A hydrographic team maps the seabed with side-scan sonar in water its ship should not enter first. It needs a torpedo-shaped autonomous underwater vehicle that runs a survey alone, fixes its position by GPS and radio at the surface, and comes back for the next run.

A small crew works it from an ordinary ship with one crane hook, a recovery line at the bow, and the racks already built for 21 inch bodies. Charging and data transfer must not need the vehicle opened, and the batteries must be exchangeable on deck. If power or the computer fails at depth, the vehicle must come up unaided, yet whatever brings it up must never act on deck or on the hook. This is a premium product: getting it back matters more than its price.

| Target | Limit |
|---|---|
| Yearly number | 6 |
| Hull diameter, set by the racks | 533 mm; fittings up to 25 mm proud, more on top |
| Length | at most 3.7 m |
| Dry mass | at most 400 kg |
| Depth, seawater | 200 m |
| Endurance at 3 knots | 18 h |
| Mean power over that time | 390 W, nominal 30 V DC |
| Sonar arrays, supplied | two, 1195 x 60 mm, 12 kg each, faces curved to the hull; M6 screws at the corners of 1175 x 32 mm |
| Sonar processor, supplied | 84 x 72 x 140 mm, kept dry |
| One-point lift | dry mass x 1.5 |
| Bow line, straight ahead | 2 kN |
| GPS and radio antenna | at least 280 mm above the hull; 100 N sideways from a snagged line |
| Buoyancy at rest | 1 to 5 kg light, in sea and fresh water |
| Temperature, deck and store | -5 to 45 °C |

## Design

**What depth, range and one hook demand**

1. **Load cases.** At 200 m the sea presses with 1025 x 9.81 x 200 = 2.0 MPa. Eighteen hours at 390 W take 7.0 kWh. I plan for 360 kg dry, so the hook sees 360 x 9.81 x 1.5 = 5.3 kN.

**A hull that floods**

2. **Flooded hull, small dry housings.** The outline encloses about 580 l. Sealed, it would have to weigh nearly 600 kg to dive, against a limit of 400. Sealing only the 1.52 m midbody (339 l) would meet the mass, but each battery change would open a 533 mm seal, and one leak would drown everything. So 5 mm ABS skins only guide the water. Closed-cell foam rated for 300 m fills the spare room, about 200 l by estimate.

3. **The arrays set the frame pitch.** Their screws are 1175 mm apart, so six cradles stand at 1175 / 5 = 235 mm, and the end ones carry the arrays. Two 20 x 80 mm stainless rails tie them together. A central keel tube would take the belly from the Doppler log and the drop weight. For the lift I allow 200 kg centred 0.8 m ahead of the hook: 1.57 kN m x 1.5 / 2 rails = 1.18 kN m. On the 13.8 cm³ left at the yoke's screw holes that is 85 MPa, against a yield of about 205.

4. **Skins that grow.** From 20 to 45 °C the midbody skins grow 74e-6 x 1520 x 25 = 2.8 mm more than the rails. The two end joints leave 3.5 mm. The screws float 1.5 mm each way in barrel nuts, and the outermost needs 1.1.

**What stays dry and what bears the pressure**

5. **Batteries without a pressure vessel.** Sixteen blocks of 3.7 V and 123 Ah hold 7.28 kWh. Eight in series give 29.6 V. A sealed housing round each pack could burst after a cell fault. Instead, the cells are cast in urethane in an ABS tub, with oil above them and a bladder that passes on the sea's pressure. Each pack drops into two cradles and is held by two straps.

6. **A sphere for the electronics, a tube for the sonar.** Two 6 mm aluminium domes close on an equator ring that carries every connector. Hoop stress at the 4 mm mouth is 2.0 x 184 / 4 = 92 MPa. A cylinder of that bore would need flat ends about 25 mm thick, 7 kg each against 4 for a dome. The processor has its own 160 mm tube near the arrays' aft ends, where the leads are short.

**Steering with the thruster**

7. **A swinging duct, no fins.** Inside the hull's diameter a fin at the tail has about 107 mm of span. At 3 knots a pair of 107 x 150 mm fins gives about 2 x 1.2 kPa x 0.016 m² x 0.7 = 27 N. The duct, swung 15°, should give about 100 N, and the jet turns with it. The 408 mm duct, on five vanes, swings about two crossing axes in a gimbal.

8. **Force at each axis.** I estimate that the duct pushes back with 20 to 24 N m. Each actuator is a lead-screw stepper of 890 N in oil. With 15% lost to friction:

| Axis | Rated | Shortest lever | Available |
|---|---|---|---|
| Elevator | 30 N m | 48 mm | 36 N m |
| Rudder | 25 N m | 36 mm | 27 N m |

   A 2 mm titanium pin in each pushrod shears at 1.9 kN, below the 2 kN that the stepper bears at rest. A knock should then cost only a pin, but 5% is less than the scatter of titanium's strength, so pins of each batch have to be sheared in a test. The gimbal turns on four 12 mm stainless pins in polymer bushes.

9. **Propeller.** At 3 knots it should need 4 N m at 300 rpm, or 126 W. A 70 x 18 mm motor of 1.25 N m through an 8:1 reducer gives 6.8 N m all day and 9.6 for moments. Direct drive would need about 100 mm of motor stack for the same 6.8 N m, in a pod that has to swing. Two angular-contact bearings take the thrust of about 57 N. The blades clear the duct by about 3.5 mm.

**Hook, line and the way home**

10. **Lifting and towing.** An M20 eye stands on a 30 mm stainless yoke between the rails. To take a slanted pull its 40 mm collar must bear all round, so two 5 mm cheeks are welded to the yoke's crown. The centre of mass lies ahead of it, so the vehicle hangs about 20° nose down. That puts 3.53 kN x sin 20° x 0.295 m = 356 N m on the yoke's feet before the lift factor. Each foot has four M10 screws. The bow eye pulls through a rod on a 40 x 25 mm bar across the nose ring: 2 kN over 370 mm gives 67 MPa at its hole.

11. **Trim and surfacing.** In fresh water the vehicle loses about 355 l x 0.025 = 8.9 kg of lift. Three removable steel bars, 3.3 kg each in water, cover that. For emergencies an 8.4 kg weight hangs on a permanent magnet. A coil pulse frees it and gives 7.3 kg more lift. A watchdog circuit, still to be designed, must fire the coil when the computer falls silent, from a reserve battery if need be, but only through a pressure switch that closes 5 m down, so that it should not act on deck or on the hook.

12. **Antenna.** It sits on a printed mast, 322 mm up. 100 N at the head puts 32 N m on 5.0 cm³ at the root, 6 MPa.

**Cables, hoses and corrosion**

13. Cables with wet-mate plugs, each keyed to its socket, spread the supply from an oil-filled junction box in the belly. The pod's cable and oil hose cross the gimbal in a slack loop. A sprung compensator feeds pod and actuators. Six zinc discs guard the frame, and zinc buttons and collars guard the parts insulated from it.

**Making six a year**

- Frames, rings and bulkhead: 6061 milled from plate and hard anodised, with no moulds to pay off.
- Nose and tail skins: vacuum formed over plugs. Midbody skins: cut flat and rolled hot.
- Round housings, shafts and pins: turned. Domes: spun, aged, then bored at the seal.
- Mast, blister, vanes and blades: nylon powder printing, which suits their curves. Duct: milled HDPE.
- Junction box, cowl, hub and spinner: machined acetal, which does not corrode.
- Bought: motors, reducer, bearings, seals, connectors, sensors, cells, magnet, valves and eyes.

**Assembly and service**

1. Close and test the batteries, sphere, sonar housing and junction box.
2. Build actuators and pod, then the whole thruster on the bulkhead; fill it with oil.
3. Join stringers and tail frames, lower the sphere in, and add tail ring and thruster.
4. Join cradles, junction box, rails and rings; fit sonar housing and yoke; bolt on nose and tail.
5. Add trim weights, sensors, batteries, foam, skins, arrays, bands and mast; hang the drop weight and trim in a tank.

To change a battery, open both bands, take out the cover's twelve screws, lift off cover and foam, release the straps and unplug. Charging and data use a capped socket low on the port side.

**Check against the brief**

- Six a year: met, with no tooling beyond simple plugs, forms and jigs. Price: not costed.
- Diameter: met. 533 mm; the band clamps stand about 18 mm proud. The duct would stand about 11 proud with both axes fully swung, but held to 15° it stays inside. Where the racks bear has to be asked of the buyer: under 360 kg the 5 mm skins need a frame behind them.
- Length: met, 3,322 mm from bow eye to spinner. Mass: met, 360 kg by estimate.
- 200 m: to be tested in a pressure tank, above all the spun domes.
- 18 h at 390 W: to be tested. New cells give 7.28 / 0.39 = 18.7 h on paper, but cold water or ageing can use up that reserve. Eighteen hours already take 96% of the rated charge, so larger cell blocks have to be worked in before release.
- 3 knots: to be tested. At 24 V, the end of the charge, a 10:1 reducer would leave the propeller at about 280 of the 300 rpm. The 8:1 gives 280 x 10 / 8 = 350 rpm, less a little for the motor's higher torque, and still 6.8 N m all day against the 4 needed.
- 30 V: met, 29.6 V nominal.
- Arrays and processor: met for fit, with the arrays' screws at 1175 x 32 mm and the processor's 111 mm diagonal in a 130 mm bore; a dry processor depends on the 200 m test.
- Lift: met when drained, 540 kg on an eye that bears 1,200 kg straight and 860 kg at a slant of up to 45°. The thinnest link is the yoke's screws: tightened to 20 kN, each grips with 2.4 kN against 2.1. Trapped water adds load, so the crew must let it drain at the surface. Hoisted too soon, the hull still holds up to 580 - 355 = 225 l, or 231 kg, and with the lift factor each screw would see 2.1 x 591 / 360 = 3.4 kN. The feet could then slip by up to 1 mm, until the screws bear in their holes: 3.4 kN on 58 mm² is 59 MPa in shear, against about 260 at yield. The rails would see 85 x 591 / 360 = 140 of 205 MPa. The slanted pull would bend each leg of the yoke with 8.7 kN x sin 20° x 0.224 m / 2 = 333 N m. On the 3.5 cm³ left at its lowest tooling hole that is 95 MPa, and with the arch's own bending about 130 of 205. The eye would carry 591 x 1.5 = 887 kg, 3% over its 860, until some 18 kg of water have run out; a stronger eye must be chosen. The nose-down hang stays open: to end it, the eye would have to move 0.295 x tan 20° = 0.11 m forward, over the aft battery. Whether the crew can land the vehicle so is still to be asked.
- Bow line: met, 2 kN on a 340 kg eye, with 67 MPa in the bar against about 275 at yield.
- Antenna: height met, 322 mm. The mast takes the 100 N at 6 MPa, against about 45 for printed nylon, but the cover and bracket under it are to be tested.
- Buoyancy: to be tested; about 3.2 kg light in the sea by estimate, and 3.2 - 8.9 + 3 x 3.3 = 4.2 in fresh water with the bars out.
- Temperature: to be tested. The midbody's 2.8 mm of growth fits, but the nose and tail skins add about 0.7 mm, which uses up the 3.5 mm: the end seams need to be cut wider.
- Surfacing after a failure: not met yet. The vehicle's own buoyancy should bring it up, but the drop weight waits for the watchdog circuit, which the model does not have. Where it sits, so that a flooded sphere cannot silence it too, what feeds it and how long a silence it allows have to be worked out, and then the whole tested. Nor would the weight raise a fully flooded sphere: that costs about 28 kg of lift, against 7.3 + 3.2 = 10.5. A heavier drop weight, and more foam to carry it, have to be worked out. Above 5 m the coil cannot free the weight, and only the vehicle's own buoyancy is left.
- No release on deck or on the hook: not shown yet. The coil gets no current in air unless its one pressure switch sticks closed. As the safing pin is out on the hook, a second switch in series must be added; knocks on the magnet are to be tested.
- Closed charging and battery exchange: met.
- Steering: to be tested in the water. The rudder has 27 N m against an estimated 24. With both fully swung, its pushrod would also load the elevator: 24 / 0.036 = 667 N, about 23 mm off the elevator's axis, would add 15 N m to the duct's 24, and 39 is more than the 36 available. So the control program holds the duct's whole swing to 15° in any direction. Shared equally, that is 0.71 of the range on each axis, and the pushrod adds at most 0.71 x 0.71 x 15 = 7.5 N m: 31.5 of the 36. That would pass the rated 30, but the duct's own 24 N m should shrink with the elevator's angle too. At the worst share, 0.91 of the range on the elevator and 0.41 on the rudder, the load is 0.91 x 24 + 0.91 x 0.41 x 15 = 27.4 N m.

design.py (build123d, millimetres) builds the pieces and their assembly, and ends with product, the parts list, where each made piece names the folder of its shop programs. Its other words: bodies: what moves as one, the first standing still; joins: how the copies of a body hold; joints: a tree, each at 0 in the pose drawn; loops: pins that close a linkage; couples: gears, screws, belts and cables; cables: drawn only; order: each copy with the way it comes from, and how far; show: about six seconds of the product at work; yearly: how many are made in a year; spec: the ratings, loads, sizes and flows of such a product; drives: what moves each axis; balances: it walks, flies, swims or balances. Part 1 of 5:

FILE: design.py
"""Survey AUV of 533 mm (21 inch): a free-flooded ABS hull on an aluminium frame, steered by one ducted thruster in a gimbal."""

import math
from collections import namedtuple
from functools import cache

from build123d import *


# A station s counts aft from the tip of the nose; a clock angle counts from the top toward starboard (-y).

# ---- Hull lines
HULL_R = 266.5
SKIN = 5
SEAM = 0.5  # covers and shells stop this far short of a joint
END_SEAM = 1.5  # under the bands: over 30 K the midbody's skins grow 3.4 mm more than the rails, and the two joints leave 3.5
NOSE_JOINT, TAIL_JOINT, TAIL_END = 330, 1850, 3000
NOSE_DRAFT = 3  # the nose's skirt leans in by this angle
TAPER_START, TAPER_KNEE = 1990, 2600  # the tail is two tangent arcs
TAPER_R1, TAPER_R2 = 4000, 1550
FRAME_GAP = 0.1  # between a frame's rim and the open shell that is screwed onto it
NOSE_PLAY = 0.6  # between the nose ring and the formed nose that slides over it
FRAME_PITCH = 235
CRADLE_STATIONS = [(NOSE_JOINT + TAIL_JOINT) / 2 + (k - 2.5) * FRAME_PITCH for k in range(6)]
TAIL_STATIONS = [1952 + k * FRAME_PITCH for k in range(4)]  # three frames and the bulkhead
COVER_ROW = 73  # clock angle of the covers' screws
BELLY_ROW = 158  # of the lower shells' screws
BILGE_ROW = 135  # of the tail shell's screws in the lower stringers
BAND_W, BAND_T, BAND_PLAY = 32, 1.5, 0.02
AXIS_Z = HULL_R + BAND_PLAY + BAND_T

# ---- Openings in the fairings
BOW_EYE_Z, BOW_HOLE = 115, 62
DEPTH_PORT_S, DEPTH_PORT = 272, 18
BEACON_S, BEACON_PORT = 505, 62
LIFT_S, LIFT_SLOT = 1540, (100, 50)
VENT, VENT_OFFSET = 14, 103
PLUG_WAY = 22  # a hole that a cable's plug passes
MAST_S, MAST_SCREW_PITCH = 1950, 76
AIR_VENT, AIR_VENT_CLOCK = 6, -5  # one over each pocket that foam or frame closes off, just to port of the crown
NOSE_VENT_S, MID_VENT_STATIONS = 194, (374, *CRADLE_STATIONS[1:4], CRADLE_STATIONS[5], 1806)  # ahead of the nose foam, and over the foam's chimneys
TAIL_VENTS = ((1900, -9), (2312, -9), (TAIL_STATIONS[2], -9), (2675, -14))  # station and clock angle
SWITCH_S, SWITCH_HOLE = 2036, 25
BLISTER_S, BLISTER_SCREWS = 2605, (2566, 2690)
TRANSDUCER_WAY = 46  # under the blister
SHORE_S, SHORE_CLOCK, SHORE_HOLE = 1917, -112, 70  # leaves 20 mm for the fingers all round the cap
DVL_S, DVL_WINDOW = 586, 136
CT_Y, CT_WINDOW = 120, 44
DROP_S, DROP_WINDOW = 1746, 118
SAFING_CLOCK, SAFING_WINDOW = 211, (50, 84)  # the drop weight's safing pin is reached through it
ARRAY_CLOCK, ARRAY_W, ARRAY_L = 118, 60, 1195
DRAIN = 25
NOSE_DRAIN, MID_DRAINS, TAIL_DRAINS = 170, (420, 855, 1090, 1325, 1560), (2070, 2300, 2540, 2790)

# ---- Standard fasteners: thread -> size
PITCH = {3: 0.5, 4: 0.7, 5: 0.8, 6: 1, 8: 1.25, 10: 1.5, 12: 1.75, 12.7: 1.27, 16: 2, 20: 2.5}  # 12.7 is 1/2-20 UNF
TAP_DRILL = {3: 2.5, 4: 3.3, 5: 4.2, 6: 5, 8: 6.8, 10: 8.5, 12: 10.2, 12.7: 11.5, 16: 14, 20: 17.5}
CLEAR = {3: 3.4, 4: 4.5, 5: 5.5, 6: 6.6, 8: 9, 10: 11, 12: 13.5}
COUNTERBORE = {3: 6.5, 4: 8, 5: 10, 6: 11, 8: 15, 10: 18, 12: 20}
CAP_HEAD = {3: 5.5, 4: 7, 5: 8.5, 6: 10, 8: 13, 10: 16, 12: 18}
KEY = {3: 2.5, 4: 3, 5: 4, 6: 5, 8: 6, 10: 8, 12: 10}
SUNK_HEAD = 2.24  # ISO 10642 head, in thread diameters
SOCKET_THREAD = 12.7  # of the bulkhead connectors
CORD, GROOVE_DEPTH, GROOVE_W, SPIGOT_PLAY = 2.5, 2, 3.15, 0.05  # O-ring seals of the small housings
LEAD_IN = 0.5
DOWEL_FIT = 0.02  # a dowel's hole is reamed this much under where it is pressed, and over where it slides
INSERT_L = {4: 8, 5: 10}  # heat-set inserts in plastics

UP, DOWN = (Align.CENTER, Align.CENTER, Align.MIN), (Align.CENTER, Align.CENTER, Align.MAX)
X, Y, Z = Vector(1, 0, 0), Vector(0, 1, 0), Vector(0, 0, 1)


def sin(angle):
    return math.sin(math.radians(angle))


def cos(angle):
    return math.cos(math.radians(angle))


def tan(angle):
    return math.tan(math.radians(angle))


def polar(radius, angle):
    return radius * cos(angle), radius * sin(angle)


def clock(radius, angle):
    """y and z of a point at that clock angle."""
    return -radius * sin(angle), radius * cos(angle)


def frame(origin, z_dir, x_dir=None):
    return Location(Plane(origin=origin, x_dir=x_dir, z_dir=z_dir))


NOSE_R = (HULL_R - NOSE_JOINT * tan(NOSE_DRAFT)) / (1 / cos(NOSE_DRAFT) - tan(NOSE_DRAFT))
KNEE_SLOPE = math.degrees(math.asin((TAPER_KNEE - TAPER_START) / TAPER_R1))
ARC_1 = (TAPER_START, HULL_R - TAPER_R1)  # centres of the tail's arcs: station, radius
ARC_2 = (ARC_1[0] + (TAPER_R1 - TAPER_R2) * sin(KNEE_SLOPE), ARC_1[1] + (TAPER_R1 - TAPER_R2) * cos(KNEE_SLOPE))


def hull_radius(s, depth=0.0):
    """Radius at station s of the surface that lies depth under the hull's outside."""
    if s < NOSE_R - (NOSE_R - depth) * sin(NOSE_DRAFT):
        return math.sqrt((NOSE_R - depth) ** 2 - (NOSE_R - s) ** 2)
    if s < NOSE_JOINT:
        return HULL_R - depth / cos(NOSE_DRAFT) - (NOSE_JOINT - s) * tan(NOSE_DRAFT)
    if s <= TAPER_START:
        return HULL_R - depth
    (s0, r0), radius = (ARC_1, TAPER_R1) if s <= TAPER_KNEE - depth * sin(KNEE_SLOPE) else (ARC_2, TAPER_R2)
    return r0 + math.sqrt((radius - depth) ** 2 - (s - s0) ** 2)


def seat_radius(s):
    return hull_radius(s, SKIN + FRAME_GAP)


def nose_seat_radius(s):
    return hull_radius(s, SKIN + NOSE_PLAY)


def on_skin(s, angle, depth=0.0):
    """A place on the hull with z along the outward normal and x forward; the origin is the tip of the nose."""
    lean = hull_radius(s - 0.5) - hull_radius(s + 0.5)
    normal = Vector(-lean, *clock(1, angle)).normalized()
    return frame(Vector(-s, *clock(hull_radius(s), angle)) - normal * depth, normal, (X - normal * normal.X).normalized())


def row(stations, angle):
    return [on_skin(s, side * angle) for s in stations for side in (1, -1)]


MID_COVER_SCREWS, MID_BELLY_SCREWS = row(CRADLE_STATIONS, COVER_ROW), row(CRADLE_STATIONS, BELLY_ROW)
TAIL_COVER_SCREWS, TAIL_BELLY_SCREWS = row(TAIL_STATIONS, COVER_ROW), row(TAIL_STATIONS, BELLY_ROW)
BILGE_STATIONS = [s + FRAME_PITCH / 2 for s in TAIL_STATIONS[:3]]
TAIL_BILGE_SCREWS = row(BILGE_STATIONS, BILGE_ROW)
MAST_SCREW_STATIONS = (MAST_S - MAST_SCREW_PITCH / 2, MAST_S + MAST_SCREW_PITCH / 2)
NOSE_HOLES = [(on_skin(DEPTH_PORT_S, 0), DEPTH_PORT), (on_skin(NOSE_DRAIN, 180), DRAIN), (on_skin(NOSE_VENT_S, AIR_VENT_CLOCK), AIR_VENT)]
BOW_HOLE_AT = frame((0, 0, BOW_EYE_Z), X)
TAIL_COVER_HOLES = [(on_skin(*vent), AIR_VENT) for vent in TAIL_VENTS] + [(on_skin(s, 0), d) for s, d in (
    (MAST_S, PLUG_WAY), (SWITCH_S, SWITCH_HOLE), (BLISTER_S, TRANSDUCER_WAY),
    *((s, CLEAR[6]) for s in MAST_SCREW_STATIONS), *((s, CLEAR[5]) for s in BLISTER_SCREWS))]
TAIL_BELLY_HOLES = [(on_skin(s, 180), DRAIN) for s in TAIL_DRAINS] + [(on_skin(SHORE_S, SHORE_CLOCK), SHORE_HOLE)]


# ---- Features. Each cuts or adds in the part that is being built; a place's z points out of the material.

def cut(tool, places):
    add([(p if isinstance(p, Location) else Pos(*p)) * tool for p in places], mode=Mode.SUBTRACT)


def revolved(points):
    """A solid about z from (r, z) corners; a third number chamfers that corner."""
    spots = [Vector(p[0], 0, p[1]) for p in points]
    outline = []
    for k, p in enumerate(points):
        here, before, after = spots[k], spots[k - 1], spots[(k + 1) % len(points)]
        outline += [here + (n - here).normalized() * p[2] for n in (before, after)] if len(p) > 2 else [here]
    return Solid.revolve(Face(Wire.make_polygon(outline)), 360, Axis.Z)


def turn(*points):
    add(revolved(points))


def seal_groove(bore_r, z):
    """The corners of an O-ring's groove in a spigot, centred on z, rising."""
    rim, root = bore_r - SPIGOT_PLAY, bore_r - GROOVE_DEPTH
    return [(rim, z - GROOVE_W / 2), (root, z - GROOVE_W / 2), (root, z + GROOVE_W / 2), (rim, z + GROOVE_W / 2)]


Hole = namedtuple("Hole", "kind place d depth sink")
HOLE_TABLE = []


def hole(kind, places, d, depth, outline, sink=0):
    HOLE_TABLE.extend(Hole(kind, place, d, depth, sink) for place in places)
    cut(revolved([(0, 1), *outline, (0, outline[-1][1])]), places)


def drill(places, d, depth, kind="drill"):
    hole(kind, places, d, depth, [(d / 2, 1), (d / 2, -depth)])


def ream(places, d, depth):
    drill(places, d, depth, "ream")


def tap_through(places, d, depth):
    drill(places, d, depth, "tap through")


def tap(places, d, depth):
    """A blind thread, with the tap drill's three pitches below it."""
    core, floor = TAP_DRILL[d] / 2, depth + 3 * PITCH[d]
    hole("tap", places, d, depth, [(d / 2, 1), (d / 2, -depth), (core, -depth), (core, -floor)])


def insert_seat(places, d, depth):
    """For a heat-set insert, with room below it for the screw's tip."""
    hole("insert", places, d, depth, [(d / 2 + 0.5, 1), (d / 2 + 0.5, -INSERT_L[d]), (CLEAR[d] / 2 - 0.1, -INSERT_L[d]), (CLEAR[d] / 2 - 0.1, -depth)])


def counterbore(places, d, sink, depth):
    head, shank = COUNTERBORE[d] / 2, CLEAR[d] / 2
    hole("counterbore", places, d, depth, [(head, 1), (head, -sink), (shank, -sink), (shank, -depth)], sink)


def countersink(places, d, depth):
    head, shank = SUNK_HEAD * d / 2, CLEAR[d] / 2
    hole("countersink", places, d, depth, [(head + 1, 1), (shank, shank - head), (shank, -depth)])


def top(points, z=0):
    return [Pos(x, y, z) for x, y in points]


def bottom(points, z=0):
    return [Pos(x, y, z) * Rot(180, 0, 0) for x, y in points]


def bolt_circle(radius, count, first=0):
    return [polar(radius, first + k * 360 / count) for k in range(count)]


def corners(x, y):
    return [(i * x, j * y) for i in (1, -1) for j in (1, -1)]


def radial(radius, angles, z=0):
    """Places round z that point outward."""
    return [frame((*polar(radius, a), z), (*polar(1, a), 0), Z) for a in angles]


def sunk(places, depth):
    return [p * Pos(0, 0, -depth) for p in places]


def shifted(places, s):
    """Places on the hull, as seen from a piece whose origin lies on the axis at station s."""
    return [Pos(s, 0, 0) * p for p in places]


# ---- Fairings: yellow ABS, formed hot

def nose_body(depth, end):
    """The nose's volume down to depth under the skin and back to station end; the origin lies at the nose joint."""
    centre, radius = Vector(NOSE_JOINT - NOSE_R, 0), NOSE_R - depth
    tip, mid, shoulder = (centre + Vector(*polar(radius, a)) for a in (0, 45, 90 - NOSE_DRAFT))
    rim = Vector(NOSE_JOINT - end, shoulder.Y + (shoulder.X - NOSE_JOINT + end) * tan(NOSE_DRAFT))
    edges = [Edge.make_three_point_arc(tip, mid, shoulder), *Wire.make_polygon([shoulder, rim, (rim.X, 0), tip], close=False).edges()]
    return Solid.revolve(Face(Wire(edges)), 360, Axis.X)


def tail_body(depth, start, end, sweep=360):
    """The tail's volume down to depth under the skin, between two stations; the origin lies at the tail joint."""
    point = lambda s: Vector(TAIL_JOINT - s, hull_radius(s, depth))
    knees = [start, *(s for s in (TAPER_START, TAPER_KNEE - depth * sin(KNEE_SLOPE)) if start < s < end), end]
    edges = [Edge.make_line(point(a), point(b)) if b <= TAPER_START else Edge.make_three_point_arc(point(a), point((a + b) / 2), point(b)) for a, b in zip(knees, knees[1:])]
    edges += Wire.make_polygon([point(end), (TAIL_JOINT - end, 0), (TAIL_JOINT - start, 0), point(start)], close=False).edges()
    return Solid.revolve(Face(Wire(edges)), sweep, Axis.X)


def make_nose_fairing():
    with BuildPart() as nose:
        add(nose_body(0, NOSE_JOINT))
        add(nose_body(SKIN, NOSE_JOINT + 1), mode=Mode.SUBTRACT)
        drill(shifted([BOW_HOLE_AT], NOSE_JOINT), BOW_HOLE, 80)
        for place, d in NOSE_HOLES:
            drill(shifted([place], NOSE_JOINT), d, 2 * SKIN)
    return nose.part


def tail_half(side, screws, holes):
    with BuildPart() as half:
        add(tail_body(0, TAIL_JOINT + SEAM, TAIL_END, side * 180))
        add(tail_body(SKIN, TAIL_JOINT, TAIL_END + 1, side * 180), mode=Mode.SUBTRACT)
        split(bisect_by=Plane.XY.offset(side * SEAM), keep=Keep.TOP if side > 0 else Keep.BOTTOM)
        countersink(shifted(screws, TAIL_JOINT), 6, 2 * SKIN)
        for place, d in holes:
            drill(shifted([place], TAIL_JOINT), d, 2 * SKIN)
    return half.part


def make_tail_cover():
    return tail_half(1, TAIL_COVER_SCREWS, TAIL_COVER_HOLES)


def make_tail_shell():
    return tail_half(-1, TAIL_BELLY_SCREWS + TAIL_BILGE_SCREWS, TAIL_BELLY_HOLES)


def window(s, angle, length, width):
    """An oval opening in the midbody whose walls point at the axis, as they do when a cut sheet is rolled."""
    place = frame((TAIL_JOINT - s, 0, 0), (0, *clock(1, angle)), X)
    ovals = [place * Pos(0, 0, r) * Wire.make_ellipse(length / 2, width / 2 * r / HULL_R) for r in (HULL_R - 30, HULL_R + 10)]
    add(Solid.make_loft(ovals, ruled=True), mode=Mode.SUBTRACT)


def mid_sector(inner, outer, start, end, angle, span):
    """A piece of tube between two stations, span degrees wide about a clock angle; the origin lies at the tail joint."""
    wall = Face(Wire.make_polygon([(TAIL_JOINT - s, 0, r) for s, r in ((start, inner), (start, outer), (end, outer), (end, inner))]))
    return Solid.revolve(wall.rotate(Axis.X, angle - span / 2), span, Axis.X)


MID_SPAN = 180 - 2 * math.degrees(SEAM / HULL_R)
MID_MIDDLE = (NOSE_JOINT + TAIL_JOINT) / 2
CT_CLOCK = 180 + math.degrees(math.asin(CT_Y / HULL_R))
COVER_WINDOWS = [(LIFT_S, 0, *LIFT_SLOT), (BEACON_S, 0, BEACON_PORT, BEACON_PORT)]  # station, clock angle, length, width
SHELL_WINDOWS = [(DVL_S, 180, DVL_WINDOW, DVL_WINDOW), (DVL_S, CT_CLOCK, CT_WINDOW, CT_WINDOW), (DROP_S, 180, DROP_WINDOW, DROP_WINDOW), (DROP_S, SAFING_CLOCK, *SAFING_WINDOW)]
ARRAY_WINDOWS = [(MID_MIDDLE - ARRAY_L / 2 - END_SEAM, MID_MIDDLE + ARRAY_L / 2 + END_SEAM, a, math.degrees((ARRAY_W + 2 * END_SEAM) / (HULL_R - SKIN))) for a in (ARRAY_CLOCK, 360 - ARRAY_CLOCK)]  # from, to, clock angle, span
TONGUE_L, TONGUE_SPAN = 180, 15


def make_mid_cover():
    with BuildPart() as cover:
        add(mid_sector(HULL_R - SKIN, HULL_R, NOSE_JOINT + END_SEAM, TAIL_JOINT - END_SEAM, 0, MID_SPAN))
        for oval in COVER_WINDOWS:
            window(*oval)
        drill(shifted([on_skin(LIFT_S + k * VENT_OFFSET, 0) for k in (-1, 1)], TAIL_JOINT), VENT, 2 * SKIN)
        drill(shifted([on_skin(s, AIR_VENT_CLOCK) for s in MID_VENT_STATIONS], TAIL_JOINT), AIR_VENT, 2 * SKIN)
        countersink(shifted(MID_COVER_SCREWS, TAIL_JOINT), 6, 2 * SKIN)
    return cover.part


def make_mid_shell():
    with BuildPart() as shell:
        add(mid_sector(HULL_R - SKIN, HULL_R, NOSE_JOINT + END_SEAM, TAIL_JOINT - END_SEAM, 180, MID_SPAN))
        for strip in ARRAY_WINDOWS:  # the side-scan arrays look through these
            add(mid_sector(HULL_R - 2 * SKIN, HULL_R + SKIN, *strip), mode=Mode.SUBTRACT)
        for oval in SHELL_WINDOWS:
            window(*oval)
        drill(shifted([on_skin(s, 180) for s in MID_DRAINS], TAIL_JOINT), DRAIN, 2 * SKIN)
        countersink(shifted(MID_BELLY_SCREWS, TAIL_JOINT), 6, 2 * SKIN)
    return shell.part


@cache
def make_shell_tongue():
    """Cemented inside the mid shell's edge, above an array's window. It stands between cover and rail, so that the edge can neither bulge nor twist."""
    with BuildPart() as tongue:
        add(mid_sector(HULL_R - 2 * SKIN, HULL_R - SKIN, TAIL_JOINT - TONGUE_L / 2, TAIL_JOINT + TONGUE_L / 2, 0, TONGUE_SPAN))
    return tongue.part


# ---- Section bands
BAND_CLOCK = 93  # where the clamp lies
BAND_GAP, LUG_L, LUG_W, LUG_H, LUG_SETBACK = 40, 32, 20, 6.5, 2
BAND_R = HULL_R + BAND_PLAY + BAND_T
BAND_OPEN = math.degrees(math.asin(BAND_GAP / 2 / BAND_R))  # half of the gap, as an angle
BAND_SCREW_R = BAND_R + 5
LUG_AT = [Rot(a, 0, 0) * Pos(BAND_SCREW_R, BAND_GAP / 2 + LUG_SETBACK, 0) for a in (0, 180)]
LUG_HOLE = frame((0, LUG_L, 0), Y)


@cache
def make_band():
    """About z, with the gap on +x."""
    with BuildPart() as band:
        with BuildSketch(Plane.XZ.rotated((0, 0, BAND_OPEN))):
            with Locations((BAND_R - BAND_T / 2, 0)):
                Rectangle(BAND_T, BAND_W)
        revolve(axis=Axis.Z, revolution_arc=360 - 2 * BAND_OPEN)
    return band.part


@cache
def make_band_lug():
    """The origin lies on the screw's axis, which runs along y; x points away from the hull."""
    with BuildPart() as lug:
        with BuildSketch():
            with Locations((LUG_H, 0)):
                Rectangle(LUG_W, LUG_L, align=(Align.MAX, Align.MIN))
            fillet(vertices().group_by(Axis.X)[-1], 1.5)
            with Locations((-BAND_SCREW_R, -BAND_GAP / 2 - LUG_SETBACK)):
                Circle(BAND_R, mode=Mode.SUBTRACT)
        extrude(amount=LUG_W / 2, both=True)
        drill([LUG_HOLE], CLEAR[6], LUG_L + 1)
    return lug.part


# ---- Fittings on the skin: bow fairlead, mast, and the blister over the acoustic modem's transducer
SKIN_PLAY = 0.1  # under a fitting
FAIRLEAD_D, FAIRLEAD_T, FAIRLEAD_WELL, BOW_SEAT_S, BOW_ROD_S = 92, 3, 55, 32, 40
MAST_H, MAST_RAKE, MAST_ROOT, MAST_TOP, MAST_BORE = 322, 4, (52, 32), (44, 28), 16
MAST_FOOT, MAST_FOOT_H = (100, 52), 12
MAST_NECK, MAST_NECK_H = (58, 32), 20  # the post widens into its head
MAST_HEAD, MAST_HEAD_H, MAST_HEAD_FORWARD = (78, 42), 20, 6
MAST_LEAN = Vector(-tan(MAST_RAKE), 0, 1)
MAST_SCREWS = top([(k * MAST_SCREW_PITCH / 2, 0) for k in (-1, 1)], MAST_FOOT_H)
WHIP_L = 220
BLISTER_NOSE, BLISTER_TAIL, BLISTER_W, BLISTER_H, BLISTER_SUNK = 56, 152, 76, 42, 8
MAST_PLUG, MAST_PIN = (18, 12), (12, 19)  # the antenna's plug: diameter and length in the mast's foot, and below it
UNIT_D, UNIT_TAPS = 40, [(0, 16), (0, -16)]  # the foot of the modem's transducer and of the shore socket
TRANSDUCER_FOOT, TRANSDUCER_TOP, SHORE_FOOT, SHORE_TOP = 176, 241, 229, 266  # from the hull's axis
BLISTER_AT = on_skin(BLISTER_S, 0)
BLISTER_TAPS = [BLISTER_AT.inverse() * on_skin(s, 0, -2 * SKIN_PLAY) * Rot(180, 0, 0) for s in BLISTER_SCREWS]


def make_bow_fairlead():
    """Lines the bow eye's hole and holds the nose on; the origin lies at the tip of the nose."""
    elevation = math.degrees(math.asin(BOW_EYE_Z / NOSE_R))
    cap = frame((-NOSE_R, 0, 0), (cos(elevation), 0, sin(elevation)))
    inner, rim = NOSE_R + SKIN_PLAY, math.degrees(math.asin(FAIRLEAD_D / 2 / NOSE_R))
    with BuildPart() as fairlead:
        with BuildSketch(Plane(BOW_HOLE_AT).offset(-BOW_ROD_S)):
            Circle(BOW_HOLE / 2 - 0.8)
        extrude(amount=BOW_ROD_S)
        with Locations(cap):
            Sphere(inner + FAIRLEAD_T / 2, arc_size1=60, align=Align.NONE, mode=Mode.INTERSECT)
        with BuildSketch(Plane(cap * Rot(90, 0, 0))):
            with BuildLine():
                under, over = (CenterArc((0, 0), r, 90, -rim) for r in (inner, inner + FAIRLEAD_T))
                Line(under @ 0, over @ 0)
                Line(under @ 1, over @ 1)
            make_face()
        revolve(axis=Axis(cap))
        drill([BOW_HOLE_AT], FAIRLEAD_WELL, BOW_SEAT_S)
        drill([BOW_HOLE_AT], CLEAR[12], BOW_ROD_S + 1)
    return fairlead.part


def make_mast():
    """The origin lies on top of the hull."""
    with BuildPart() as mast:
        with BuildSketch(Plane.XY.offset(-3)):
            Ellipse(MAST_FOOT[0] / 2, MAST_FOOT[1] / 2)
        extrude(amount=3 + MAST_FOOT_H)
        fillet(mast.edges().group_by(Axis.Z)[-1], 3)
        for z, forward, (length, width) in ((MAST_FOOT_H, 0, MAST_ROOT), (MAST_H - MAST_NECK_H, 0, MAST_TOP), (MAST_H, MAST_HEAD_FORWARD, MAST_NECK)):
            with BuildSketch(Plane(MAST_LEAN * z + X * forward)):
                Ellipse(length / 2, width / 2)
        loft(ruled=True)
        with Locations((0, 0, -HULL_R)):
            Cylinder(HULL_R + SKIN_PLAY, 2 * MAST_FOOT[0], rotation=(0, 90, 0), mode=Mode.SUBTRACT)
        drill([frame(MAST_LEAN * (MAST_H + 2), MAST_LEAN)], MAST_BORE, MAST_H + 10)
        drill(bottom([(0, 0)]), *MAST_PLUG)
        drill(MAST_SCREWS, CLEAR[6], 2 * MAST_FOOT_H)
    return mast.part


def make_antenna():
    """Potted head with the GPS patch, the strobe and the diplexer that joins them to one coaxial lead; the radio whip hangs down inside the mast."""
    with BuildPart() as antenna:
        with BuildSketch():
            with Locations((MAST_HEAD_FORWARD, 0)):
                Ellipse(MAST_HEAD[0] / 2, MAST_HEAD[1] / 2)
        extrude(amount=MAST_HEAD_H)
        fillet(antenna.edges().group_by(Axis.Z)[-1], 8)
        fillet(antenna.edges().group_by(Axis.Z)[0], 3)
        add(frame((0, 0, 0), MAST_LEAN) * revolved([(0, 3), (MAST_BORE / 2 - 0.2, 3), (MAST_BORE / 2 - 0.2, -30, 1), (5, -30), (5, -WHIP_L, 1), (0, -WHIP_L)]))
    return antenna.part


def make_mast_plug():
    """Potted into the mast's foot; it enters the mast socket as the mast is set on."""
    (d, length), (pin_d, pin_l) = MAST_PLUG, MAST_PIN
    with BuildPart() as plug:
        turn((0, -pin_l), (pin_d / 2 - 0.05, -pin_l, 1.5), (pin_d / 2 - 0.05, 0), (d / 2 - 0.1, 0), (d / 2 - 0.1, length, LEAD_IN), (0, length))
    return plug.part


def make_blister():
    """A half teardrop on the tail cover, with x forward and z along the skin's normal. It lifts off the transducer with the cover."""
    with BuildPart() as blister:
        with BuildSketch():
            with BuildLine():
                bow = EllipticalCenterArc((0, 0), BLISTER_NOSE, BLISTER_W / 2, start_angle=0, arc_size=90)
                run = TangentArc(bow @ 1, (-BLISTER_TAIL, 0), tangent=(-1, 0))
                Line(run @ 1, bow @ 0)
            make_face()
        revolve(axis=Axis.X, revolution_arc=180)
        add(Pos(0, 0, -BLISTER_SUNK) * blister.part.transform_geometry(Matrix([[1, 0, 0, 0], [0, 1, 0, 0], [0, 0, (BLISTER_H + BLISTER_SUNK) / (BLISTER_W / 2), 0]])), mode=Mode.REPLACE)
        add(BLISTER_AT.inverse() * Pos(-TAIL_JOINT, 0, 0) * tail_body(-SKIN_PLAY, BLISTER_S - 2 * BLISTER_NOSE, BLISTER_S + 2 * BLISTER_TAIL), mode=Mode.SUBTRACT)
        drill([BLISTER_AT.inverse() * frame((-BLISTER_S, 0, TRANSDUCER_FOOT), -Z)], UNIT_D + 4, TRANSDUCER_TOP + 2 - TRANSDUCER_FOOT)
        drill([BLISTER_AT.inverse() * frame((-BLISTER_S, BLISTER_W / 2, TRANSDUCER_TOP), Y)], 3, BLISTER_W / 2)  # lets the air out
        insert_seat(BLISTER_TAPS, 5, 14)
    return blister.part


# ---- Frame: hard-anodised aluminium
RING_T, RING_BORE_R = 25, 218
JOINT_BOLTS = bolt_circle(240, 8, 22.5)
JOINT_DOWELS, DOWEL_D = [clock(240, a) for a in (45, -45)], 10
DOWEL_SLOT = (14, DOWEL_D + 0.06)  # one dowel finds a round hole and the other this slot, so that their pitch is free
RAIL_W, RAIL_H, RAIL_Y = 20, 80, 244
RAIL_L = TAIL_JOINT - NOSE_JOINT - 2 * RING_T
RAIL_ENDS = corners(RAIL_Y, 24)
RAIL_FACE = RAIL_Y - RAIL_W / 2  # what hangs between the rails reaches this far
SINK = {4: 4.5, 5: 5.5, 6: 7, 8: 9, 10: 11}  # depth of a counterbore
BOW_BAR_H, BOW_ROD_D, BOW_ROD_NECK = 40, 40, 32
FRAME_T, CUTTER_R = 20, 6  # a notch's corners are relieved to this radius
HORN_Z, HORN_Y = 100, 200
BAY_Y, BAY_FLOOR, LEDGE_Z, LEDGE_SCREW_Y = 148, -178, -12.5, 174
ARRAY_SEAT_R, ARRAY_SCREW_PITCH = 222, 32
CRADLE_SCREW_Z, SADDLE_SCREW_Z = (22, -22), (-10, -30)
SKIN_TAP = 22  # depth of the fairings' threads
BARREL_NUT, BARREL_NUT_DEPTH, BARREL_NUT_WAY = (10, 16), 13, 9  # the midbody's screws float 1.5 mm fore and aft in these nuts, as the skins grow and shrink
FLOOD_HOLE = 44
YOKE_T, YOKE_BORE_R, YOKE_CROWN_Z, YOKE_CROWN_W = 30, 192, 240, 90
YOKE_TOOLING_HOLES = [polar(207, a) for a in (20, 65, 115, 160)]
CHEEK_L, CHEEK_H, CHEEK_T = 56, 44, 5  # two of them make the yoke's crown as thick as the lift eye's collar is wide
SHOE_L, SHOE_T, SHOE_S, SHOE_SCREWS = 120, 12, LIFT_S - 15, corners(48, 22)
SADDLE_STATIONS = (1598, DROP_S)
STRINGER_T, STRINGER_DEPTH, STRINGER_CLOCKS = 16, 33, (90, -90, 135, -135)
TAIL_FRAME_DEPTH, FINGER_RELIEF_R = 55, 28
BULKHEAD_S = TAIL_STATIONS[-1]
STRINGER_START, STRINGER_END = TAIL_JOINT + RING_T, BULKHEAD_S - FRAME_T / 2
TRIM, TRIM_GAP = (300, 34, 50), 1  # length, thickness and height of a trim weight
TRIM_CORNER = 30  # its lower corners are cut off at 45 degrees to clear the shell
TRIM_ANGLE, TRIM_BRACKET_W = (75, 50, 6), 30  # stock angle: shelf, upright and wall
TRIM_Y, TRIM_SHELF_Z, TRIM_SCREW_Z = 60, -236, (19, 40)  # the brackets' place on a cradle, and their screws above their undersides
TRIM_BERTHS = [TRIM_ANGLE[2] + TRIM[1] / 2 + k * (TRIM[1] + TRIM_GAP) for k in range(2)]  # two weights stand side by side on a pair of brackets
TRIM_BOLTS = top([(k * TRIM_Y, 0) for k in (1, -1)], TRIM[2])
TRIM_SCREWS = [frame((TRIM_ANGLE[2], 0, z), X) for z in TRIM_SCREW_Z]
TRIM_TAPS = [(k * TRIM_Y, TRIM_SHELF_Z + z) for k in (1, -1) for z in TRIM_SCREW_Z]
BRACKET_W, BRACKET_H, BRACKET_END = 40, 24, SWITCH_S + 26
BRACKET_UNDER, BRACKET_WAY = HULL_R - SKIN - BRACKET_H, 24
BRACKET_EARS, BRACKET_EAR_T, BRACKET_UNIT_H = [(k * 18, 0) for k in (1, -1)], 4, 10  # the stop switch and the mast socket are screwed on from below
SHELF_REACH, SHELF_W, SHELF_T, SHELF_FOOT = SHORE_S - STRINGER_START, 68, 6, (8, 24)
SHELF_SCREWS = [frame((0, k * 27, 15), X) for k in (1, -1)]
SHELVES = [frame((-STRINGER_START, *clock(SHORE_FOOT, SHORE_CLOCK)), (0, *clock(1, SHORE_CLOCK)), -X), frame((-BLISTER_S - SHELF_REACH, 0, TRANSDUCER_FOOT), Z, X)]  # on the tail ring and on the bulkhead
BRACKET_BOLTS = [(k * 11, 247) for k in (1, -1)]
SPHERE_S, SPHERE_EAR_Y, SPHERE_EAR_PITCH = 2070, 240, 36


def facing_forward(s, y=0, z=0):
    return frame((-s, y, z), X, Y)


def facing_aft(s, y=0, z=0, x_dir=-Y):
    return frame((-s, y, z), -X, x_dir)


def notch_radius(s):
    return round(seat_radius(s)) - STRINGER_DEPTH


def stringer_bolts(s):
    return [clock(notch_radius(s) + STRINGER_DEPTH // 2, a) for a in STRINGER_CLOCKS]


def on_rim(radius, angle, across=0, along=0):
    """A place on a frame's edge at a clock angle, pointing outward."""
    return Rot(0, 0, angle) * frame((across, radius, along), Y, Z)


def skin_taps(s):
    """The fairings' screws, as the frame at station s sees them."""
    return [facing_forward(s).inverse() * p for p in sunk(row([s], COVER_ROW) + row([s], BELLY_ROW), SKIN + FRAME_GAP)]


def rim_disc(s):
    """A frame's blank: its rim leans as the fairing does."""
    turn((0, -FRAME_T / 2), (seat_radius(s + FRAME_T / 2), -FRAME_T / 2), (seat_radius(s - FRAME_T / 2), FRAME_T / 2), (0, FRAME_T / 2))


def notch(radius, angle, width):
    """In a sketch: a notch from that radius outward at a clock angle, its corners relieved sideways."""
    with Locations(Rot(0, 0, angle)):
        with Locations((0, radius)):
            Rectangle(width, HULL_R - radius + 10, align=(Align.CENTER, Align.MIN), mode=Mode.ADD)
        with Locations(*[(k * width / 2, radius + CUTTER_R) for k in (1, -1)]):
            Circle(CUTTER_R)


def joint_ring(mating_r, far_r):
    """A ring's blank; its mating face lies on z = 0."""
    turn((RING_BORE_R, 0), (mating_r, 0), (far_r, RING_T), (RING_BORE_R, RING_T))


def dowel_seats():
    ream(top(JOINT_DOWELS[:1], RING_T), DOWEL_D + DOWEL_FIT, RING_T + 1)
    with BuildSketch() as slot:
        with Locations(JOINT_DOWELS[1]):
            SlotOverall(*DOWEL_SLOT)
    extrude(slot.sketch, amount=RING_T, mode=Mode.SUBTRACT)


@cache
def make_mid_ring():
    with BuildPart() as ring:
        joint_ring(seat_radius(MID_MIDDLE), seat_radius(MID_MIDDLE))
        ream(top(JOINT_DOWELS, RING_T), DOWEL_D - DOWEL_FIT, RING_T + 1)
        drill(top(JOINT_BOLTS, RING_T), CLEAR[8], RING_T + 1)
        counterbore(bottom(RAIL_ENDS), 10, SINK[10], RING_T + 1)
        drill(top(BRACKET_BOLTS, RING_T), COUNTERBORE[6], RING_T + 1)  # the mast bracket's screws come out through these, so that the sphere opens in place
    return ring.part


def make_nose_ring():
    with BuildPart() as ring:
        joint_ring(nose_seat_radius(NOSE_JOINT), nose_seat_radius(NOSE_JOINT - RING_T))
        with BuildSketch():  # the bar that takes the bow eye's pull
            with Locations((0, BOW_EYE_Z)):
                Rectangle(2 * HULL_R, BOW_BAR_H)
            Circle(RING_BORE_R + 5, mode=Mode.INTERSECT)
        extrude(amount=RING_T)
        fillet([e for e in ring.edges().filter_by(Axis.Z) if abs(abs(e.center().Y - BOW_EYE_Z) - BOW_BAR_H / 2) < 0.01], 12)
        dowel_seats()
        tap_through(top(JOINT_BOLTS, RING_T), 8, RING_T + 1)
        drill(top([(0, BOW_EYE_Z)], RING_T), CLEAR[12], RING_T + 1)
    return ring.part


def make_tail_ring():
    with BuildPart() as ring:
        joint_ring(seat_radius(TAIL_JOINT), seat_radius(TAIL_JOINT + RING_T))
        dowel_seats()
        tap_through(top(JOINT_BOLTS, RING_T), 8, RING_T + 1)
        counterbore(bottom(stringer_bolts(STRINGER_START)), 8, SINK[8], RING_T + 1)
        counterbore(bottom(BRACKET_BOLTS), 6, SINK[6], RING_T + 1)
        tap([facing_aft(TAIL_JOINT).inverse() * SHELVES[0] * p for p in SHELF_SCREWS], 5, 14)
    return ring.part


def make_bow_rod():
    """Ties the bow eye to the nose ring; its shoulder keeps the nose foam on."""
    length = NOSE_JOINT - RING_T - BOW_ROD_S
    with BuildPart() as rod:
        turn((0, 0), (BOW_ROD_D / 2, 0, 1), (BOW_ROD_D / 2, BOW_ROD_SHOULDER), (BOW_ROD_NECK / 2, BOW_ROD_SHOULDER), (BOW_ROD_NECK / 2, length, 1), (0, length))
        tap(top([(0, 0)], length) + bottom([(0, 0)]), 12, 28)
    return rod.part


RAIL_SCREWS = {8: [(s, z) for s in CRADLE_STATIONS for z in CRADLE_SCREW_Z] + [(s, z) for s in SADDLE_STATIONS for z in SADDLE_SCREW_Z],
               10: [(SHOE_S + x, z) for x, z in SHOE_SCREWS]}  # thread: station and height, for cradles and saddles, and for the yoke
RAIL_ANODES = (620, 1792)


def rail(side):
    """The port (1) or starboard (-1) rail, along x, with its outer face up."""
    with BuildPart() as bar:
        Box(RAIL_L, RAIL_H, RAIL_W, align=DOWN)
        for d, spots in RAIL_SCREWS.items():
            counterbore(top([(MID_MIDDLE - s, -side * z) for s, z in spots]), d, SINK[d], RAIL_W + 1)
        tap_through(top([(MID_MIDDLE - s, 0) for s in RAIL_ANODES]), 8, RAIL_W + 1)
        tap([frame((k * RAIL_L / 2, z, -RAIL_W / 2), X * k) for k in (1, -1) for _, z in RAIL_ENDS[:2]], 10, 24)
    return bar.part


def make_port_rail():
    return rail(1)


def make_starboard_rail():
    return rail(-1)


ARRAY_TAPS = [on_rim(ARRAY_SEAT_R, side * ARRAY_CLOCK, k * ARRAY_SCREW_PITCH / 2) for side in (1, -1) for k in (1, -1)]
LEDGE_TAPS = [frame((k * LEDGE_SCREW_Y, LEDGE_Z, 0), Y) for k in (1, -1)]
BARREL_NUT_SEATS = sunk(skin_taps(CRADLE_STATIONS[0]), BARREL_NUT_DEPTH)


def side_taps(heights):
    return [frame((k * RAIL_FACE, z, 0), X * k) for k in (1, -1) for z in heights]


@cache
def make_cradle():
    s = CRADLE_STATIONS[0]
    with BuildPart() as cradle:
        with BuildSketch():
            Circle(seat_radius(s))
            with Locations((0, HORN_Z)):
                Rectangle(3 * HULL_R, HULL_R, align=(Align.CENTER, Align.MIN), mode=Mode.SUBTRACT)
            for half_width, floor in ((HORN_Y, LEDGE_Z), (BAY_Y, BAY_FLOOR)):
                with Locations((0, floor)):
                    RectangleRounded(2 * half_width, 2 * HULL_R, 2 * CUTTER_R, align=(Align.CENTER, Align.MIN), mode=Mode.SUBTRACT)
            with Locations((0, (BAY_FLOOR - seat_radius(s)) / 2)):
                Circle(FLOOD_HOLE / 2, mode=Mode.SUBTRACT)
            with BuildSketch(mode=Mode.SUBTRACT):
                for side in (1, -1):
                    notch(RAIL_FACE, side * 90, RAIL_H + 0.4)
                    notch(ARRAY_SEAT_R, side * ARRAY_CLOCK, ARRAY_W + 1)
        extrude(amount=FRAME_T / 2, both=True)
        drill(top([(p.position.X, p.position.Y) for p in BARREL_NUT_SEATS], FRAME_T / 2), BARREL_NUT[0] + 0.2, FRAME_T + 1)
        drill(skin_taps(s), BARREL_NUT_WAY, SKIN_TAP)
        tap(side_taps(CRADLE_SCREW_Z), 8, 21)
        tap(LEDGE_TAPS, 8, 18)
        tap(ARRAY_TAPS, 6, 12)
        tap_through(top(TRIM_TAPS, FRAME_T / 2), 6, FRAME_T + 1)
    return cradle.part


@cache
def make_trim_bracket():
    """A shelf on a cradle's face, under the end of a battery; its heel lies along y."""
    reach, height, wall = TRIM_ANGLE
    with BuildPart() as bracket:
        with BuildSketch(Plane.XZ):
            Rectangle(reach, wall, align=Align.MIN)
            Rectangle(wall, height, align=Align.MIN)
        extrude(amount=TRIM_BRACKET_W / 2, both=True)
        countersink(TRIM_SCREWS, 6, wall + 1)
        tap_through(top([(x, 0) for x in TRIM_BERTHS], wall), 6, wall + 1)
    return bracket.part


@cache
def make_trim_weight():
    """Stands on z = 0 and is bolted from above: with its battery lifted out, it comes out through the open top of the hull.
    Weights are exchanged in a tank until the vehicle floats level and 2 to 4 kg light."""
    with BuildPart() as weight:
        Box(*TRIM, align=UP)
        chamfer(weight.edges().filter_by(Axis.Y).group_by(Axis.Z)[0], TRIM_CORNER)
        counterbore(TRIM_BOLTS, 6, SINK[6], TRIM[2] + 1)
    return weight.part


def make_lift_yoke():
    """Its crown is dressed until the lift eye, screwed tight, stands in line with the cover's slot."""
    with BuildPart() as yoke:
        with BuildSketch():
            Circle(RAIL_FACE - SHOE_T)
            Rectangle(2 * (RAIL_FACE - SHOE_T), RAIL_H)
            Rectangle(YOKE_CROWN_W, YOKE_CROWN_Z, align=(Align.CENTER, Align.MIN))
            make_hull()
            Circle(YOKE_BORE_R, mode=Mode.SUBTRACT)
            Rectangle(2 * YOKE_BORE_R, HULL_R, align=(Align.CENTER, Align.MAX), mode=Mode.SUBTRACT)
            split(bisect_by=Plane.XZ.offset(RAIL_H / 2), keep=Keep.BOTTOM)
        extrude(amount=YOKE_T / 2, both=True)
        tap([frame((0, YOKE_CROWN_Z, 0), Y)], 20, 34)
        drill(top(YOKE_TOOLING_HOLES, YOKE_T / 2), CLEAR[6], YOKE_T + 1)
    return yoke.part


@cache
def make_yoke_shoe():
    """Welded across a leg of the lift yoke, with fillets on both sides."""
    with BuildPart() as shoe:
        add(plate(SHOE_L, RAIL_H, SHOE_T, 5, [], 0))
        tap_through(top(SHOE_SCREWS, SHOE_T), 10, SHOE_T + 1)
    return shoe.part


@cache
def make_yoke_cheek():
    """Welded to a face of the yoke's crown, so that the lift eye's whole collar bears under a slanted pull."""
    return plate(CHEEK_L, CHEEK_H, CHEEK_T, 5, [], 0)


def tail_frame(s, reliefs=()):
    inner = round(seat_radius(s)) - TAIL_FRAME_DEPTH
    with BuildPart() as former:
        rim_disc(s)
        with BuildSketch():
            Circle(inner)
            Rectangle(2 * inner, HULL_R, align=(Align.CENTER, Align.MIN))
            with Locations((0, round(seat_radius(s) * cos(COVER_ROW)) + 20)):
                Rectangle(3 * HULL_R, HULL_R, align=(Align.CENTER, Align.MIN))
            for angle in STRINGER_CLOCKS:
                notch(notch_radius(s), angle, STRINGER_T + 0.3)
            for angle in reliefs:
                with Locations(clock(HULL_R, angle)):
                    Circle(FINGER_RELIEF_R)
        extrude(amount=FRAME_T, both=True, mode=Mode.SUBTRACT)
        tap(skin_taps(s), 6, SKIN_TAP)
        tap_through([on_rim(notch_radius(s), a) for a in STRINGER_CLOCKS], 6, TAIL_FRAME_DEPTH - STRINGER_DEPTH + 1)
    return former.part


def make_front_tail_frame():
    """Its rim is scalloped behind the shore socket, for the fingers."""
    return tail_frame(TAIL_STATIONS[0], [SHORE_CLOCK])


def make_middle_tail_frame():
    return tail_frame(TAIL_STATIONS[1])


def make_rear_tail_frame():
    return tail_frame(TAIL_STATIONS[2])


STRINGER_GRIP = 22
STRINGER_SCREWS = [frame((STRINGER_START - s, notch_radius(s) + STRINGER_GRIP, 0), Y) for s in TAIL_STATIONS[:3]]


@cache
def make_stringer():
    """x runs along the hull from the tail ring's aft face, and y is the radius."""
    outer = lambda s: (STRINGER_START - s, hull_radius(s, SKIN + 2 * FRAME_GAP))
    pads = [(STRINGER_START - s - k * (FRAME_T / 2 + 4), notch_radius(s)) for s in TAIL_STATIONS[:3] for k in (-1, 1)]
    with BuildPart() as stringer:
        with BuildSketch():
            with BuildLine():
                Polyline(outer(TAPER_START), outer(STRINGER_START), (0, notch_radius(STRINGER_START)), *pads[1:], (outer(STRINGER_END)[0], notch_radius(STRINGER_END)), outer(STRINGER_END))
                for start, end in ((TAPER_START, TAPER_KNEE), (TAPER_KNEE, STRINGER_END)):
                    ThreePointArc(outer(start), outer((start + end) / 2), outer(end))
            make_face()
        extrude(amount=STRINGER_T / 2, both=True)
        counterbore(sunk(STRINGER_SCREWS, -14), 6, 14, 14 + STRINGER_GRIP + 1)
        tap([frame((STRINGER_START - s, notch_radius(s) + STRINGER_DEPTH // 2, 0), way) for s, way in ((STRINGER_START, X), (STRINGER_END, -X))], 8, 23)
        tap_through(top([(STRINGER_START - SPHERE_S + k * SPHERE_EAR_PITCH / 2, SPHERE_EAR_Y) for k in (1, -1)], STRINGER_T / 2), 6, STRINGER_T + 1)
        tap([Pos(STRINGER_START, 0, 0) * on_skin(s, -90, SKIN) for s in BILGE_STATIONS], 6, SKIN_TAP)
    return stringer.part


def make_mast_bracket():
    """Backs the tail cover under the mast and carries the stop switch and the mast socket; the origin lies at the tail joint."""
    with BuildPart() as bracket:
        with Locations((-RING_T, 0, HULL_R)):
            Box(BRACKET_END - STRINGER_START, BRACKET_W, BRACKET_H + SKIN, align=(Align.MAX, Align.CENTER, Align.MAX))
        add(tail_body(SKIN + FRAME_GAP, TAIL_JOINT, BRACKET_END + 10), mode=Mode.INTERSECT)
        tap([frame((-RING_T, y, z), X) for y, z in BRACKET_BOLTS], 6, 19)
        tap_through(shifted([on_skin(s, 0, SKIN) for s in MAST_SCREW_STATIONS], TAIL_JOINT), 6, BRACKET_H + 1)
        drill(bottom([(TAIL_JOINT - s, 0) for s in (MAST_S, SWITCH_S)], BRACKET_UNDER), BRACKET_WAY, BRACKET_H + 1)
        tap(bottom([(TAIL_JOINT - s + x, y) for s in (MAST_S, SWITCH_S) for x, y in BRACKET_EARS], BRACKET_UNDER), 4, 10)
    return bracket.part

@cache
def make_socket_bracket():
    """A shelf on z = 0 for the shore socket or the modem's transducer; its foot lies on x = 0."""
    with BuildPart() as bracket:
        Box(SHELF_REACH + UNIT_D / 2 + 2, SHELF_W, SHELF_T, align=(Align.MIN, Align.CENTER, Align.MAX))
        Box(SHELF_FOOT[0], SHELF_W, SHELF_FOOT[1], align=(Align.MIN, Align.CENTER, Align.MIN))
        drill(top([(SHELF_REACH, 0)]), PLUG_WAY, SHELF_T + 1)
        drill(top([(SHELF_REACH + x, y) for x, y in UNIT_TAPS]), CLEAR[4], SHELF_T + 1)
        drill(sunk(SHELF_SCREWS, -SHELF_FOOT[0]), CLEAR[5], SHELF_FOOT[0] + 0.01)
    return bracket.part


# ---- Buoyancy
FOAM_PLAY = 0.6
FOAM_R = HULL_R - SKIN - FOAM_PLAY
BAY_FOAM_L = FRAME_PITCH - FRAME_T - 2 * FOAM_PLAY
END_FOAM_L = CRADLE_STATIONS[0] - FRAME_T / 2 - NOSE_JOINT - RING_T - 8 - 2 * FOAM_PLAY  # reaches to the heads of the joint bolts
YOKE_FOAM_L = [abs(LIFT_S - s) - (FRAME_T + YOKE_T) / 2 - 2 * FOAM_PLAY for s in CRADLE_STATIONS[4:]]
FOAM_ARCH_R = 108  # over the sonar housing
CHIMNEY = (64, 23)  # lets air out between the blocks, and clears beacon and lift eye
LIMBER_Z = -205  # the belly drains through a channel below this height
NOSE_FOAM_S = (202, NOSE_JOINT - RING_T)
BOW_ROD_SHOULDER = NOSE_FOAM_S[0] - 0.3 - BOW_ROD_S
DEPTH_SENSOR_D, DEPTH_SENSOR_L, DEPTH_LEAD_Z = 24, 70, 162
TAIL_FOAM_ARCH, TAIL_FOAM_BITE, FOAM_CORNER_R = (380, 40), (280, 66), 12
STERN_FOAM_BORE_R, MODEM_WAY = 140, (SHELF_W + 4, 66)
SPHERE_FOAM_Y, FLANK_RELIEF = 70, (152, -45)


def chimney(z, width, depth):
    with Locations((0, 0, z)):
        Box(width, 2 * HULL_R, 2 * depth, mode=Mode.SUBTRACT)


def deck_foam(length, arch=0):
    """A block that lies on the rails, with z along the hull and y up."""
    with BuildPart() as foam:
        Cylinder(FOAM_R, length)
        if arch:
            Cylinder(arch, length, mode=Mode.SUBTRACT)
        split(bisect_by=Plane.ZX.offset(RAIL_H / 2))
        for k in (1, -1):
            chimney(k * length / 2, *CHIMNEY)
    return foam.part


@cache
def make_bay_foam():
    return deck_foam(BAY_FOAM_L)


@cache
def make_end_foam():
    return deck_foam(END_FOAM_L, FOAM_ARCH_R)


def make_yoke_foam():
    return deck_foam(YOKE_FOAM_L[0])


def make_sonar_foam():
    return deck_foam(YOKE_FOAM_L[1], FOAM_ARCH_R)


@cache
def make_keel_foam():
    with BuildPart() as foam:
        with BuildSketch():
            Circle(FOAM_R)
            split(bisect_by=Plane.ZX.offset(BAY_FLOOR - FOAM_PLAY), keep=Keep.BOTTOM)
            with Locations((0, LIMBER_Z)):
                RectangleRounded(FLOOD_HOLE, HULL_R, FOAM_CORNER_R, align=(Align.CENTER, Align.MAX), mode=Mode.SUBTRACT)
        extrude(amount=BAY_FOAM_L / 2, both=True)
    return foam.part


@cache
def make_flank_foam():
    """Lies against the batteries' decks, round an array's back, with a horn behind the rail."""
    inner, outer = TUB_W / 2 + DECK_LIP + FOAM_PLAY, RAIL_Y + RAIL_W / 2 - FOAM_PLAY
    corner = Vector(RAIL_FACE - FOAM_PLAY, -RAIL_H / 2 - FOAM_PLAY)
    with BuildPart() as foam:
        with BuildSketch():
            Circle(FOAM_R)
            with Locations((inner, BAY_FLOOR)):
                Rectangle(outer - inner, RAIL_H / 2 - FOAM_PLAY - BAY_FLOOR, align=Align.MIN, mode=Mode.INTERSECT)
            with Locations(FLANK_RELIEF):  # water runs down past the tubs
                RectangleRounded(HULL_R, HULL_R, FOAM_CORNER_R, align=Align.MAX, mode=Mode.SUBTRACT)
            with Locations((0, LEDGE_Z)):  # the cables run above this step
                RectangleRounded(2 * HORN_Y, HULL_R, FOAM_CORNER_R, align=(Align.CENTER, Align.MIN), mode=Mode.SUBTRACT)
            with Locations(corner):
                Rectangle(2 * RAIL_W, 2 * RAIL_H, align=Align.MIN, mode=Mode.SUBTRACT)
            with Locations(corner + polar(FOAM_CORNER_R - 1, 45)):
                Circle(FOAM_CORNER_R, mode=Mode.SUBTRACT)
            with Locations(Rot(0, 0, -ARRAY_CLOCK) * Pos(0, ARRAY_SEAT_R - FOAM_CORNER_R)):
                RectangleRounded(ARRAY_W + 2, HULL_R, FOAM_CORNER_R, align=(Align.CENTER, Align.MIN), mode=Mode.SUBTRACT)
        extrude(amount=BAY_FOAM_L / 2, both=True)
    return foam.part


@cache
def make_sphere_foam():
    """Stands on the equator ring, between the upper dome and the tail cover."""
    dome_r = DOME_R + DOME_T + FOAM_PLAY
    with BuildPart() as foam:
        with BuildSketch():
            Circle(hull_radius(TAIL_STATIONS[1] - FRAME_T / 2, SKIN + FOAM_PLAY))
            with Locations((SPHERE_FOAM_Y, EQUATOR_H / 2)):
                Rectangle(HULL_R, HULL_R, align=Align.MIN, mode=Mode.INTERSECT)
            SlotCenterToCenter(2 * EQUATOR_TOP, 2 * dome_r, rotation=90, mode=Mode.SUBTRACT)
            with Locations((EAR_END, EQUATOR_H / 2 - 4)):  # clears the ear screws
                SlotCenterToCenter(EAR_W / 2 + 2, 2 * FOAM_CORNER_R, mode=Mode.SUBTRACT)
        extrude(amount=BAY_FOAM_L / 2, both=True)
    return foam.part


def make_nose_foam():
    """z points forward from its aft face."""
    front, back = NOSE_FOAM_S
    point = lambda s: (hull_radius(s, SKIN + FOAM_PLAY), back - s)
    waist = NOSE_R - 10
    with BuildPart() as foam:
        with BuildSketch(Plane.XZ):
            with BuildLine():
                ThreePointArc(point(waist), point((front + waist) / 2), point(front))
                Polyline(point(front), (0, back - front), (0, 0), (point(waist)[0], 0), point(waist))
            make_face()
        revolve(axis=Axis.Z)
        drill(top([(0, BOW_EYE_Z)], back - front), BOW_ROD_NECK + 1, back - front + 1)
        drill([frame((0, HULL_R, back - DEPTH_PORT_S), Y)], DEPTH_SENSOR_D + 0.5, HULL_R - DEPTH_LEAD_Z + 14)
        drill(bottom([(0, DEPTH_LEAD_Z)]), PLUG_WAY, back - DEPTH_PORT_S)
    return foam.part
